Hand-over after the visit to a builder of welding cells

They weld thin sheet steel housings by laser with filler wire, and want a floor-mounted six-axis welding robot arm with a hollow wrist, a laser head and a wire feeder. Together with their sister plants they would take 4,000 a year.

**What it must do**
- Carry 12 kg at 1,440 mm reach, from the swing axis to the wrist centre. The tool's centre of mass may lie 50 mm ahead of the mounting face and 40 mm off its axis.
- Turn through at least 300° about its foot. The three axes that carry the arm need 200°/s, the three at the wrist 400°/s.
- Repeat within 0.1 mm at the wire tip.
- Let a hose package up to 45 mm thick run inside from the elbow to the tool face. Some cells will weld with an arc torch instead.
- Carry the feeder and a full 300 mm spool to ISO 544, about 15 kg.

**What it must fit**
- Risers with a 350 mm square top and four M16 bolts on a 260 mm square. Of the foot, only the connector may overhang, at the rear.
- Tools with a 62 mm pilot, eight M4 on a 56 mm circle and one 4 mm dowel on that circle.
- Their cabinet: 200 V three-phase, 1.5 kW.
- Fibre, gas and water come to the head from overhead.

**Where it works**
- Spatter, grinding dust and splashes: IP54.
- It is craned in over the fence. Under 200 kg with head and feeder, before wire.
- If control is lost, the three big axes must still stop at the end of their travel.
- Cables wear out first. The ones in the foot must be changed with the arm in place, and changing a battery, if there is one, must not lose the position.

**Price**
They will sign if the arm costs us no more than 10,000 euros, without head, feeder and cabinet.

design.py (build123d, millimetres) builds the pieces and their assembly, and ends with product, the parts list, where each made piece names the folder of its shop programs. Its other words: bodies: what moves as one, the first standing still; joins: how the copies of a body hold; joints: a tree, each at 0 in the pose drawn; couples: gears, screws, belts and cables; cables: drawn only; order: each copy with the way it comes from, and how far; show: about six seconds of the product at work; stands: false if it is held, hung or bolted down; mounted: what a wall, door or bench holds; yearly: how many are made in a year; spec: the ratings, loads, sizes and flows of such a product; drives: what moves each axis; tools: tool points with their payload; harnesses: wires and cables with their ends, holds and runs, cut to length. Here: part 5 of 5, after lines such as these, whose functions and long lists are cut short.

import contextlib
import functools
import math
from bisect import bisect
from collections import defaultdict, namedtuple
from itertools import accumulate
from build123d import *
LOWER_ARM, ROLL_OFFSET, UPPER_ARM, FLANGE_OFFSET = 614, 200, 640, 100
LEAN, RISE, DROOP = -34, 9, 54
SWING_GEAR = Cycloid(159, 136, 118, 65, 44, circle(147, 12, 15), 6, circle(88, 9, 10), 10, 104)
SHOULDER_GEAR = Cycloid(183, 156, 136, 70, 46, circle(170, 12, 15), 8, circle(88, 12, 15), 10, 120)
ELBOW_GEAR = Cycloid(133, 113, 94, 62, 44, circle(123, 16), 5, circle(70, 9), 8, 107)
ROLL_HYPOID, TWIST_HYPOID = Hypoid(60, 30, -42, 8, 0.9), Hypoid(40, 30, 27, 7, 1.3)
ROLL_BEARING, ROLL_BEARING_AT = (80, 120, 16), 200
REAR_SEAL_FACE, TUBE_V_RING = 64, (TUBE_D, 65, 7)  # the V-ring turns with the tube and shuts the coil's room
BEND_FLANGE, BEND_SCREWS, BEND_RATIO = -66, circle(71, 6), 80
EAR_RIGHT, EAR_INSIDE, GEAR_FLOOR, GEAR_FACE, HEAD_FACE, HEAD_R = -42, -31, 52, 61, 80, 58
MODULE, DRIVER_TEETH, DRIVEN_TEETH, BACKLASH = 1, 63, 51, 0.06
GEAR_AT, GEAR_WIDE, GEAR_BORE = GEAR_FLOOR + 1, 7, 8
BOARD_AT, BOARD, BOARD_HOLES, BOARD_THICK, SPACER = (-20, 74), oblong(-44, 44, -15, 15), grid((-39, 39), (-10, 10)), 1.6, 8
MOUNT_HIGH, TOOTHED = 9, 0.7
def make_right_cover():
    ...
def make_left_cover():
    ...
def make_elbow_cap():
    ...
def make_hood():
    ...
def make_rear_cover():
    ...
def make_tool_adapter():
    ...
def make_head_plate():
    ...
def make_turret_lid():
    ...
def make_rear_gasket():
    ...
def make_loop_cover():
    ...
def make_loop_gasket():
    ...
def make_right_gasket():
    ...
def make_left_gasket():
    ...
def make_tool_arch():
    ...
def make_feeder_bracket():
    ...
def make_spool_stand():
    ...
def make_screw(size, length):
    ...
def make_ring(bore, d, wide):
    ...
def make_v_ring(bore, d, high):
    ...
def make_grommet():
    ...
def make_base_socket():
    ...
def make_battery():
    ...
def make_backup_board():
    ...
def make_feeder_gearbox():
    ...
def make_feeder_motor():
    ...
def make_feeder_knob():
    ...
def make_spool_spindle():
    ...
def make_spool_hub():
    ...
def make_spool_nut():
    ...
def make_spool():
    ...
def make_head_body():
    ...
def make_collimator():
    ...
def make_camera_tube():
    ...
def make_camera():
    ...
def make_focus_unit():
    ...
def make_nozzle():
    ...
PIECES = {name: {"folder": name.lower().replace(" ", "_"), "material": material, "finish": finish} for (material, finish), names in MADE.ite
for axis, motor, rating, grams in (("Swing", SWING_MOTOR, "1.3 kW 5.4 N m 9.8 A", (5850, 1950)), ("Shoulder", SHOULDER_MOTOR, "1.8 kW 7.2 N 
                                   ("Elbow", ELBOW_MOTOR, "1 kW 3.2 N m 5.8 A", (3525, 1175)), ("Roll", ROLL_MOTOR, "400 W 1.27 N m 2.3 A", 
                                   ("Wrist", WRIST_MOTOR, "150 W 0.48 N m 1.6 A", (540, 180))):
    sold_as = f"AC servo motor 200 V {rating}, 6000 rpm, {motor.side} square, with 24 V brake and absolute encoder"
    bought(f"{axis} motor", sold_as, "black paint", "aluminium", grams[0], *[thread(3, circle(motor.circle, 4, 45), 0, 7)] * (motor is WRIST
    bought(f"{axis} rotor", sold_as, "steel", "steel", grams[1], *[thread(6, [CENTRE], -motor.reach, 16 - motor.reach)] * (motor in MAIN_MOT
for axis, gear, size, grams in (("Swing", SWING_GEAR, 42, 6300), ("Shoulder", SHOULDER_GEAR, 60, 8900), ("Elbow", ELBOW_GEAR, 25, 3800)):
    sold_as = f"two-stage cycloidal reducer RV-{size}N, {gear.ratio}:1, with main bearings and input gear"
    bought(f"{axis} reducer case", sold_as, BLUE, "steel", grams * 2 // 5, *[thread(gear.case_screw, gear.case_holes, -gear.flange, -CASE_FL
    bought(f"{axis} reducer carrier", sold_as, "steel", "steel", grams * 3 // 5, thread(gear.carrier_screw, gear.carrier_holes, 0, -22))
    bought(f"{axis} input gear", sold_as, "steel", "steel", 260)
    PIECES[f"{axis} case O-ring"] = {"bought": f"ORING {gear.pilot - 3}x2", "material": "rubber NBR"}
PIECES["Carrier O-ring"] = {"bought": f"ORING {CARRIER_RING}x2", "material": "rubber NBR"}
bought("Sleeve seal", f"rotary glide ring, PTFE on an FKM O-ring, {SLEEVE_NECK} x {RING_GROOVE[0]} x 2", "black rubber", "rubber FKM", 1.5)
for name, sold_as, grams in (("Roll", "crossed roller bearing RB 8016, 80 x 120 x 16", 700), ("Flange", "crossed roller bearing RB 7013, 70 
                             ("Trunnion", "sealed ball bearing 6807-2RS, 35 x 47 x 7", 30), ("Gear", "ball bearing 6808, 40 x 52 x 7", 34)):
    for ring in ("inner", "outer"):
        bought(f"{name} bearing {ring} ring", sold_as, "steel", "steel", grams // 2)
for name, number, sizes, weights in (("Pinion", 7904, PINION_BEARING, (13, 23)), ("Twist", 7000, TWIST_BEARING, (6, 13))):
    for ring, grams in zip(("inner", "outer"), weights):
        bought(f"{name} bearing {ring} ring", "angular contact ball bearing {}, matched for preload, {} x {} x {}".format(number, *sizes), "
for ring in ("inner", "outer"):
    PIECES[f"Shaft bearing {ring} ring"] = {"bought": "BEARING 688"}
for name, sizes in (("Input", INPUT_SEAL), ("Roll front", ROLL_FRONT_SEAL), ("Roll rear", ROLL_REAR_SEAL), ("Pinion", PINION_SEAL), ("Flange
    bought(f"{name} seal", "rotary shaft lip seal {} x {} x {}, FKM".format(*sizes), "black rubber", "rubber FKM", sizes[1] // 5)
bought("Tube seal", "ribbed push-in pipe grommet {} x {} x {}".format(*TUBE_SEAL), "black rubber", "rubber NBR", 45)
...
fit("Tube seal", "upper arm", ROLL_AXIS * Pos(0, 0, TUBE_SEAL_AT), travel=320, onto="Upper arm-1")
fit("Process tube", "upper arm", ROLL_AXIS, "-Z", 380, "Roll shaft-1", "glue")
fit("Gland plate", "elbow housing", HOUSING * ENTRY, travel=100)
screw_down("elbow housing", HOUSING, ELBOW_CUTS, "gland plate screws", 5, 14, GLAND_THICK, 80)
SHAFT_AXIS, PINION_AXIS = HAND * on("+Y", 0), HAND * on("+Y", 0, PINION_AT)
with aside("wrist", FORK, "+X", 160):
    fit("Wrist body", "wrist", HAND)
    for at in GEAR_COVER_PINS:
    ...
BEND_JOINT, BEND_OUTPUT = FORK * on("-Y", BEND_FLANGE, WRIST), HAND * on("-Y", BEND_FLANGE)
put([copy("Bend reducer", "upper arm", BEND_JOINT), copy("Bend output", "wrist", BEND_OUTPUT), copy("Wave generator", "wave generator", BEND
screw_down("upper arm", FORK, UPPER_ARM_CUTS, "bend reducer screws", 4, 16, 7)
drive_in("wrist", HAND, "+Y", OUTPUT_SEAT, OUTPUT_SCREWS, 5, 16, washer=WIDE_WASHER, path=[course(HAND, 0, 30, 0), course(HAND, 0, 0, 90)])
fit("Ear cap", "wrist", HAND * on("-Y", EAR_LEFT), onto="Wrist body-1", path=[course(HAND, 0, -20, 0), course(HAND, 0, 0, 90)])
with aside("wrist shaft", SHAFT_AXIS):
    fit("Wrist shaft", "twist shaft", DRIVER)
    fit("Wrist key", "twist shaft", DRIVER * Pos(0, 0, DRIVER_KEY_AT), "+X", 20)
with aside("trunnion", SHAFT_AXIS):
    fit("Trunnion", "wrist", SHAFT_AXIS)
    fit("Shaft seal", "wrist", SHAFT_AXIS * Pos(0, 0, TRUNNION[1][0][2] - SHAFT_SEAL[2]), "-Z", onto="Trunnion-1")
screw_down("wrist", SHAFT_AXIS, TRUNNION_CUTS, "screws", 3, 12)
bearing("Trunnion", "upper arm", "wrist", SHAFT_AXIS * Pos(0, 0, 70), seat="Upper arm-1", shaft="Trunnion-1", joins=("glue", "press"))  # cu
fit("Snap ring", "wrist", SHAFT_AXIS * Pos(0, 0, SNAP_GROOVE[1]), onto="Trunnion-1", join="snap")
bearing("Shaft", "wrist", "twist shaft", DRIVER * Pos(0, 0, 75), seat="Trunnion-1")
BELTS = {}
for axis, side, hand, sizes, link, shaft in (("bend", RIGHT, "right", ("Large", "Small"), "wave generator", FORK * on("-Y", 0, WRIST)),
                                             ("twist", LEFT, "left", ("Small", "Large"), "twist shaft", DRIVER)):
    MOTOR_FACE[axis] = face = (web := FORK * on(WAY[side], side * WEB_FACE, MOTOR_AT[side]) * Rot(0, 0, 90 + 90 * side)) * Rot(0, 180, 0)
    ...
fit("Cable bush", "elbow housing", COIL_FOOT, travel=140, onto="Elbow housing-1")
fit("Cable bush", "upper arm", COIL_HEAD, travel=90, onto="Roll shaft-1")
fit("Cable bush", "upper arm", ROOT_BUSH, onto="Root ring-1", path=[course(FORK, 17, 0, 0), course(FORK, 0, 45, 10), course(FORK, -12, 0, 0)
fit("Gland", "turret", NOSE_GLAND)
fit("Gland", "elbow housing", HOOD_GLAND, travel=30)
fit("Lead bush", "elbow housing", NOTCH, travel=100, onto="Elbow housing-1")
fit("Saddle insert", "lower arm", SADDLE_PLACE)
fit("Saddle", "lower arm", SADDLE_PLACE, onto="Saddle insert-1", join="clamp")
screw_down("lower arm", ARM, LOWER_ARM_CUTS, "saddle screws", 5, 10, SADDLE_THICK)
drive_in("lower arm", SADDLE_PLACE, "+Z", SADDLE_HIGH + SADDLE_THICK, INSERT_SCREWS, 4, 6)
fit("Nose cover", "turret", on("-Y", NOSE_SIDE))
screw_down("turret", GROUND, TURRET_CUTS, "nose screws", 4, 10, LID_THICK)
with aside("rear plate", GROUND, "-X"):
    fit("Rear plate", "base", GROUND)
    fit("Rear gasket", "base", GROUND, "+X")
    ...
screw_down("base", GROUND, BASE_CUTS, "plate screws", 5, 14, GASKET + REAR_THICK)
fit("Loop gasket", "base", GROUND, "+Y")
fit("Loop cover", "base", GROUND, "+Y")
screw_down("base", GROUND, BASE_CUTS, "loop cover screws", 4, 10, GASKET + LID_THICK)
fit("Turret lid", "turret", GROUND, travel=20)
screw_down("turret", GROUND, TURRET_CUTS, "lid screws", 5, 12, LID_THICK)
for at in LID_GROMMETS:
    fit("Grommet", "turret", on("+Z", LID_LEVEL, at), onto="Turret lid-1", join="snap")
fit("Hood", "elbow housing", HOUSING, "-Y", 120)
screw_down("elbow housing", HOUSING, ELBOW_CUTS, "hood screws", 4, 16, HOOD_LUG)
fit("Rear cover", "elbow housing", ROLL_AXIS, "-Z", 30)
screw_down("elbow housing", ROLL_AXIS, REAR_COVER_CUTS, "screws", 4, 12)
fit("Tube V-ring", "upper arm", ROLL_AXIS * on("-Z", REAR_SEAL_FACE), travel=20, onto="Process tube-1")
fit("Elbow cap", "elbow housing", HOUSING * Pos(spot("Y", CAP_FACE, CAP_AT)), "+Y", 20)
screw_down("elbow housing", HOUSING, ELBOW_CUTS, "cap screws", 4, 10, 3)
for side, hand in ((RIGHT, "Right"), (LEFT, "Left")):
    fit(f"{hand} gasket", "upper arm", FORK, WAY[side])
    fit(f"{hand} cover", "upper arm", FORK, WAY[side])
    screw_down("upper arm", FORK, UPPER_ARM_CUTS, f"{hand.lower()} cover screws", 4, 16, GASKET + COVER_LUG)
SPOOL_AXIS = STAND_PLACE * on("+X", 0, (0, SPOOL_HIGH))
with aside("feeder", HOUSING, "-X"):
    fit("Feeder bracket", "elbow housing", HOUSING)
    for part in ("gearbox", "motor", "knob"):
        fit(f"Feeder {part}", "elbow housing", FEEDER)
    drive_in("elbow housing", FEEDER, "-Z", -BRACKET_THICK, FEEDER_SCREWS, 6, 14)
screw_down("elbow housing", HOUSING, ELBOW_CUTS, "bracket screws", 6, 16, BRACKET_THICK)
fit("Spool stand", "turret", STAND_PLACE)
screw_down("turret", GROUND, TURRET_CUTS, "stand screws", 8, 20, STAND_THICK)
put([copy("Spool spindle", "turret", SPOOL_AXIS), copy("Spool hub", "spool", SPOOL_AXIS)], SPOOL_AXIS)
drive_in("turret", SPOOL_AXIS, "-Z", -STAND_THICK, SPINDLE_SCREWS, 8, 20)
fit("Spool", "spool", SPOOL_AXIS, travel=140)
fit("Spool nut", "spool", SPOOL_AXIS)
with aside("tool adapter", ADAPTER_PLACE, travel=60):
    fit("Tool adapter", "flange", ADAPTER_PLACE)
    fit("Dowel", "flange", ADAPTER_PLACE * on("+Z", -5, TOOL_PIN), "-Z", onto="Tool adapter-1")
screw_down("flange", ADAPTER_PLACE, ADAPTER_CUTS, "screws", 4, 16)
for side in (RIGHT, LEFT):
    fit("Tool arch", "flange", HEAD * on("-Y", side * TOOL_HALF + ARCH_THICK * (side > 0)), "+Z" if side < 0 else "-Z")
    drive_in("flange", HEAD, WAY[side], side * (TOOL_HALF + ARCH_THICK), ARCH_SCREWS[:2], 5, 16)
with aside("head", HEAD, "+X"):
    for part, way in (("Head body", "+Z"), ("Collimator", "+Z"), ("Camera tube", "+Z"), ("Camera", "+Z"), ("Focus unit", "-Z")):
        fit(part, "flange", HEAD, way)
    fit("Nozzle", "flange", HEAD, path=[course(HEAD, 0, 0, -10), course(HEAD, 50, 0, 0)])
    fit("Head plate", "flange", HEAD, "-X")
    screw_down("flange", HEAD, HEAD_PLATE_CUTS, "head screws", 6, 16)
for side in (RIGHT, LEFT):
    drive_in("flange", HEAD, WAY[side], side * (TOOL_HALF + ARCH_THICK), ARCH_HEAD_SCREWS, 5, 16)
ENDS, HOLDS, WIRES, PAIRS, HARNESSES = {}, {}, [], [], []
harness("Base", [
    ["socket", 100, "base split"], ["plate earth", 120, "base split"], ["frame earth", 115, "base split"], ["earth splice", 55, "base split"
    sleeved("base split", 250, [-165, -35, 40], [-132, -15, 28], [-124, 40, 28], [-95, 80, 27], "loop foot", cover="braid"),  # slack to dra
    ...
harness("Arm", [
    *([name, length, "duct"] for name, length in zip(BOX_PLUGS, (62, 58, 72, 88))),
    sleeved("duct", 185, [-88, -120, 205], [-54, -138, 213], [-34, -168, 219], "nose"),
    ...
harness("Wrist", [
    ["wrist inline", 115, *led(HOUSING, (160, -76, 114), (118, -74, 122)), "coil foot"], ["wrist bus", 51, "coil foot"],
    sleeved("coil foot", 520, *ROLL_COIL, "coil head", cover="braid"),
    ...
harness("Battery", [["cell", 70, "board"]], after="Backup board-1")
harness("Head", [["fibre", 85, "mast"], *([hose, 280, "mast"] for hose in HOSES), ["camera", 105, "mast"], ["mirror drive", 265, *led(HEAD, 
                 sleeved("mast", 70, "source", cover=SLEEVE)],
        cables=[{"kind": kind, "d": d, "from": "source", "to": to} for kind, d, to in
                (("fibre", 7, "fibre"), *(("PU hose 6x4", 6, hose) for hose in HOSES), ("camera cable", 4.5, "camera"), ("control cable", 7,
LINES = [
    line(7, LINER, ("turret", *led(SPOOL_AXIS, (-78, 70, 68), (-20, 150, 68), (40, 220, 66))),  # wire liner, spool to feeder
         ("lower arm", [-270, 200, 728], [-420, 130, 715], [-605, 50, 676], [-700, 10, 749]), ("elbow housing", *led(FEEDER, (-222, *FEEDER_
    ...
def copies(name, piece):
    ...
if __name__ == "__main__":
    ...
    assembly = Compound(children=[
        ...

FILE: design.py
        *copies("Rear gasket", make_rear_gasket()),  # Rear gasket
        *copies("Base socket", make_base_socket()),  # Base socket
        *copies("Screw M4x8", make_screw(4, 8)),  # Screw M4x8
        *copies("Toothed washer M4", make_ring(4.3, 8, TOOTHED)),  # Toothed washer M4
        *copies("Screw M4x6", make_screw(4, 6)),  # Screw M4x6
        *copies("Battery", make_battery()),  # Battery
        *copies("Screw M3x6", make_screw(3, 6)),  # Screw M3x6
        *copies("Spacer", make_ring(3.2, 6, SPACER)),  # Spacer
        *copies("Backup board", make_backup_board()),  # Backup board
        *copies("Screw M3x14", make_screw(3, 14)),  # Screw M3x14
        *copies("Loop gasket", make_loop_gasket()),  # Loop gasket
        *copies("Loop cover", make_loop_cover()),  # Loop cover
        *copies("Turret lid", make_turret_lid()),  # Turret lid
        *copies("Screw M5x12", make_screw(5, 12)),  # Screw M5x12
        *copies("Grommet", make_grommet()),  # Grommet
        *copies("Hood", make_hood()),  # Hood
        *copies("Rear cover", make_rear_cover()),  # Rear cover
        *copies("Tube V-ring", make_v_ring(*TUBE_V_RING)),  # Tube V-ring
        *copies("Elbow cap", make_elbow_cap()),  # Elbow cap
        *copies("Right gasket", make_right_gasket()),  # Right gasket
        *copies("Right cover", make_right_cover()),  # Right cover
        *copies("Left gasket", make_left_gasket()),  # Left gasket
        *copies("Left cover", make_left_cover()),  # Left cover
        *copies("Feeder bracket", make_feeder_bracket()),  # Feeder bracket
        *copies("Feeder gearbox", make_feeder_gearbox()),  # Feeder gearbox
        *copies("Feeder motor", make_feeder_motor()),  # Feeder motor
        *copies("Feeder knob", make_feeder_knob()),  # Feeder knob
        *copies("Screw M6x14", make_screw(6, 14)),  # Screw M6x14
        *copies("Screw M6x16", make_screw(6, 16)),  # Screw M6x16
        *copies("Spool stand", make_spool_stand()),  # Spool stand
        *copies("Screw M8x20", make_screw(8, 20)),  # Screw M8x20
        *copies("Spool spindle", make_spool_spindle()),  # Spool spindle
        *copies("Spool hub", make_spool_hub()),  # Spool hub
        *copies("Spool", make_spool()),  # Spool
        *copies("Spool nut", make_spool_nut()),  # Spool nut
        *copies("Tool adapter", make_tool_adapter()),  # Tool adapter
        *copies("Tool arch", make_tool_arch()),  # Tool arch
        *copies("Screw M5x16", make_screw(5, 16)),  # Screw M5x16
        *copies("Head body", make_head_body()),  # Head body
        *copies("Collimator", make_collimator()),  # Collimator
        *copies("Camera tube", make_camera_tube()),  # Camera tube
        *copies("Camera", make_camera()),  # Camera
        *copies("Focus unit", make_focus_unit()),  # Focus unit
        *copies("Nozzle", make_nozzle()),  # Nozzle
        *copies("Head plate", make_head_plate()),  # Head plate
    ])


def hinge(name, carrier, moves, frame, way="+Z", span=None, pose=0, **more):
    return {"name": name, "type": "hinge", "on": carrier, "moves": moves, "at": point(frame, 0, 0, 0), "axis": toward(frame, way),
            **({"range": [end - pose for end in span]} if span else {}), **more}


def geared(follower, joint, ratio, *between, **more):
    return {"follows": follower, "drive": joint, "ratio": ratio, "between": between, **more}


def drive(joint, motor, rated, peak, speed, copy_number=1, **more):
    return {"joint": joint, "by": [f"{motor} motor-{copy_number}", f"{motor} rotor-{copy_number}"], "rated": rated, "peak": peak, "speed": speed, "brake": True, **more}


product = {
    "name": "Six-axis welding robot, 12 kg, 1440 mm",
    "yearly": 4000,
    "pieces": PIECES,
    "bodies": dict(BODIES),
    "joins": JOINS,

    "joints": [
        hinge("swing", "base", "turret", SWING_JOINT, span=(-170, 170)),
        hinge("shoulder", "turret", "lower arm", SHOULDER_JOINT, span=(-90, 155), pose=LEAN),
        hinge("elbow", "lower arm", "elbow housing", ELBOW_JOINT, "-Z", (-85, 150), LEAN + RISE),
        hinge("roll", "elbow housing", "upper arm", ROLL_AXIS * Pos(0, 0, ROLL_BEARING_AT), span=(-150, 150)),
        hinge("bend", "upper arm", "wrist", HAND, "-Y", (-135, 90), -DROOP),
        hinge("twist", "wrist", "flange", TOOL_AXIS * Pos(0, 0, HEAD_FACE), span=(-210, 210)),
        hinge("swing rotor", "turret", "swing rotor", MOTOR_FACE["swing"]),
        hinge("shoulder rotor", "turret", "shoulder rotor", MOTOR_FACE["shoulder"]),
        hinge("elbow rotor", "elbow housing", "elbow rotor", MOTOR_FACE["elbow"]),
        hinge("roll rotor", "elbow housing", "roll rotor", MOTOR_FACE["roll"]),
        hinge("bend rotor", "upper arm", "bend rotor", MOTOR_FACE["bend"], "-Z"),
        hinge("wave generator", "upper arm", "wave generator", BEND_JOINT),
        hinge("twist rotor", "upper arm", "twist rotor", MOTOR_FACE["twist"], "-Z"),
        hinge("twist shaft", "wrist", "twist shaft", SHAFT_AXIS * Pos(0, 0, GEAR_AT)),
        hinge("twist pinion", "wrist", "twist pinion", PINION_AXIS * Pos(0, 0, GEAR_AT)),
        hinge("spool", "turret", "spool", SPOOL_AXIS, holds_by=["Spool hub-1", "Spool spindle-1"])],
    "couples": [
        geared("swing rotor", "swing", -SWING_GEAR.ratio, "Swing input gear-1", "Swing reducer carrier-1", unit=True),
        geared("shoulder rotor", "shoulder", -SHOULDER_GEAR.ratio, "Shoulder input gear-1", "Shoulder reducer case-1", unit=True),
        geared("elbow rotor", "elbow", ELBOW_GEAR.ratio, "Elbow input gear-1", "Elbow reducer carrier-1", unit=True),
        geared("roll rotor", "roll", -ROLL_HYPOID.ratio, "Roll pinion-1", "Roll ring gear-1", unit=True),
        geared("wave generator", "bend", -BEND_RATIO, "Wave generator-1", "Bend output-1", unit=True),
        BELTS["bend"],
        geared("twist pinion", "twist", -TWIST_HYPOID.ratio, "Twist pinion-1", "Twist ring gear-1", unit=True),
        geared("twist shaft", "twist pinion", -DRIVEN_TEETH / DRIVER_TEETH, "Driver gear-1", "Driven gear-1"),
        BELTS["twist"]],
    "drives": [  # the main axes are rated by their reducers, bend and twist by motor torque x ratio x efficiency (0.7 to 0.75)
        # Roll: 1.27 N m x 60 x 0.48 (one start, in grease), less 4 for seals and bearings, is 32 N m; its amplifier limits the peak for the gear's sake.
        # The controller limits the arm's acceleration to keep the tilting moment within the swing reducer's 1,660 N m; an emergency stop may use its momentary 3,320.
        drive("swing", "Swing", 410, 1030, 260),
        drive("shoulder", "Shoulder", 600, 1500, 230),
        drive("elbow", "Elbow", 245, 610, 260),
        drive("roll", "Roll", 27, 80, 470),
        drive("bend", "Wrist", 23, 56, 470),
        drive("twist", "Wrist", 13, 39, 700, 2, **{"with": "bend"})],
    "tools": [{"on": "Flange-1", "at": point(HAND, FLANGE_OFFSET, 0, 0), "payload_kg": 12}],
    "harnesses": HARNESSES,
    # Rails, all from the controller's cabinet through the base socket:
    #   200 V three-phase, one servo amplifier an axis, on pins 1 to 3 of each power plug. The windings give 0.55 N m/A (wrist 0.3), 153 V at 4,600 rpm. Rated / limited to / weakest pin, in A:
    #   swing 9.8 / 23 / 28, shoulder 13 / 28 / 28, elbow 5.8 / 13 / 14, roll 2.3 / 5.4 / 9, bend and twist 1.6 / 4.8 / 5
    #   24 V, 2.4 A for the six brakes, one relay output each (pins 5 and 6); the cabinet's stop button drops the amplifiers' contactor and these relays
    #   5 V, 0.5 A for the six encoders, sensed and fused on the backup board; the farthest loses under 0.2 V; the board's 3.6 V battery keeps their count
    #   the encoders' RS-485 bus is a screened twisted pair, ended with 120 ohm in the cabinet and in the twist encoder
    #   24 V, 2.5 A for the wire feeder, from the feeder's driver; earth from the socket to the base's and the rear plate's screws and to pin 4 of each motor
    "cables": LINES,
    "order": STEPS[0],
    "show": [
        {"move": {"swing": -28, "shoulder": 48, "elbow": 20, "bend": 28}, "seconds": 1.5},
        {"move": {"swing": 0, "shoulder": 40, "elbow": 11, "bend": 29, "twist": -28, "spool": -40}, "seconds": 1, "steady": True},
        {"move": {"swing": 28, "shoulder": 48, "elbow": 20, "bend": 28, "twist": -56, "spool": -80}, "seconds": 1, "steady": True},
        {"move": {"swing": 35, "shoulder": 58, "elbow": 36, "roll": 35, "bend": 15, "twist": 155}, "seconds": 1.5},
        {"move": {"swing": 0, "shoulder": 0, "elbow": 0, "roll": 0, "bend": 0, "twist": 0}, "seconds": 1.5}],
    "stands": False,
    "mounted": ["Base-1"],  # by the user's four M16 floor bolts, which are left off
    "spec": {"grams": 163000,
             "volts": 200, "watts": 1500, "ip": 54, "mates": [["Base-1", "holes 260"], ["Flange-1", "PCD 56"]]}}
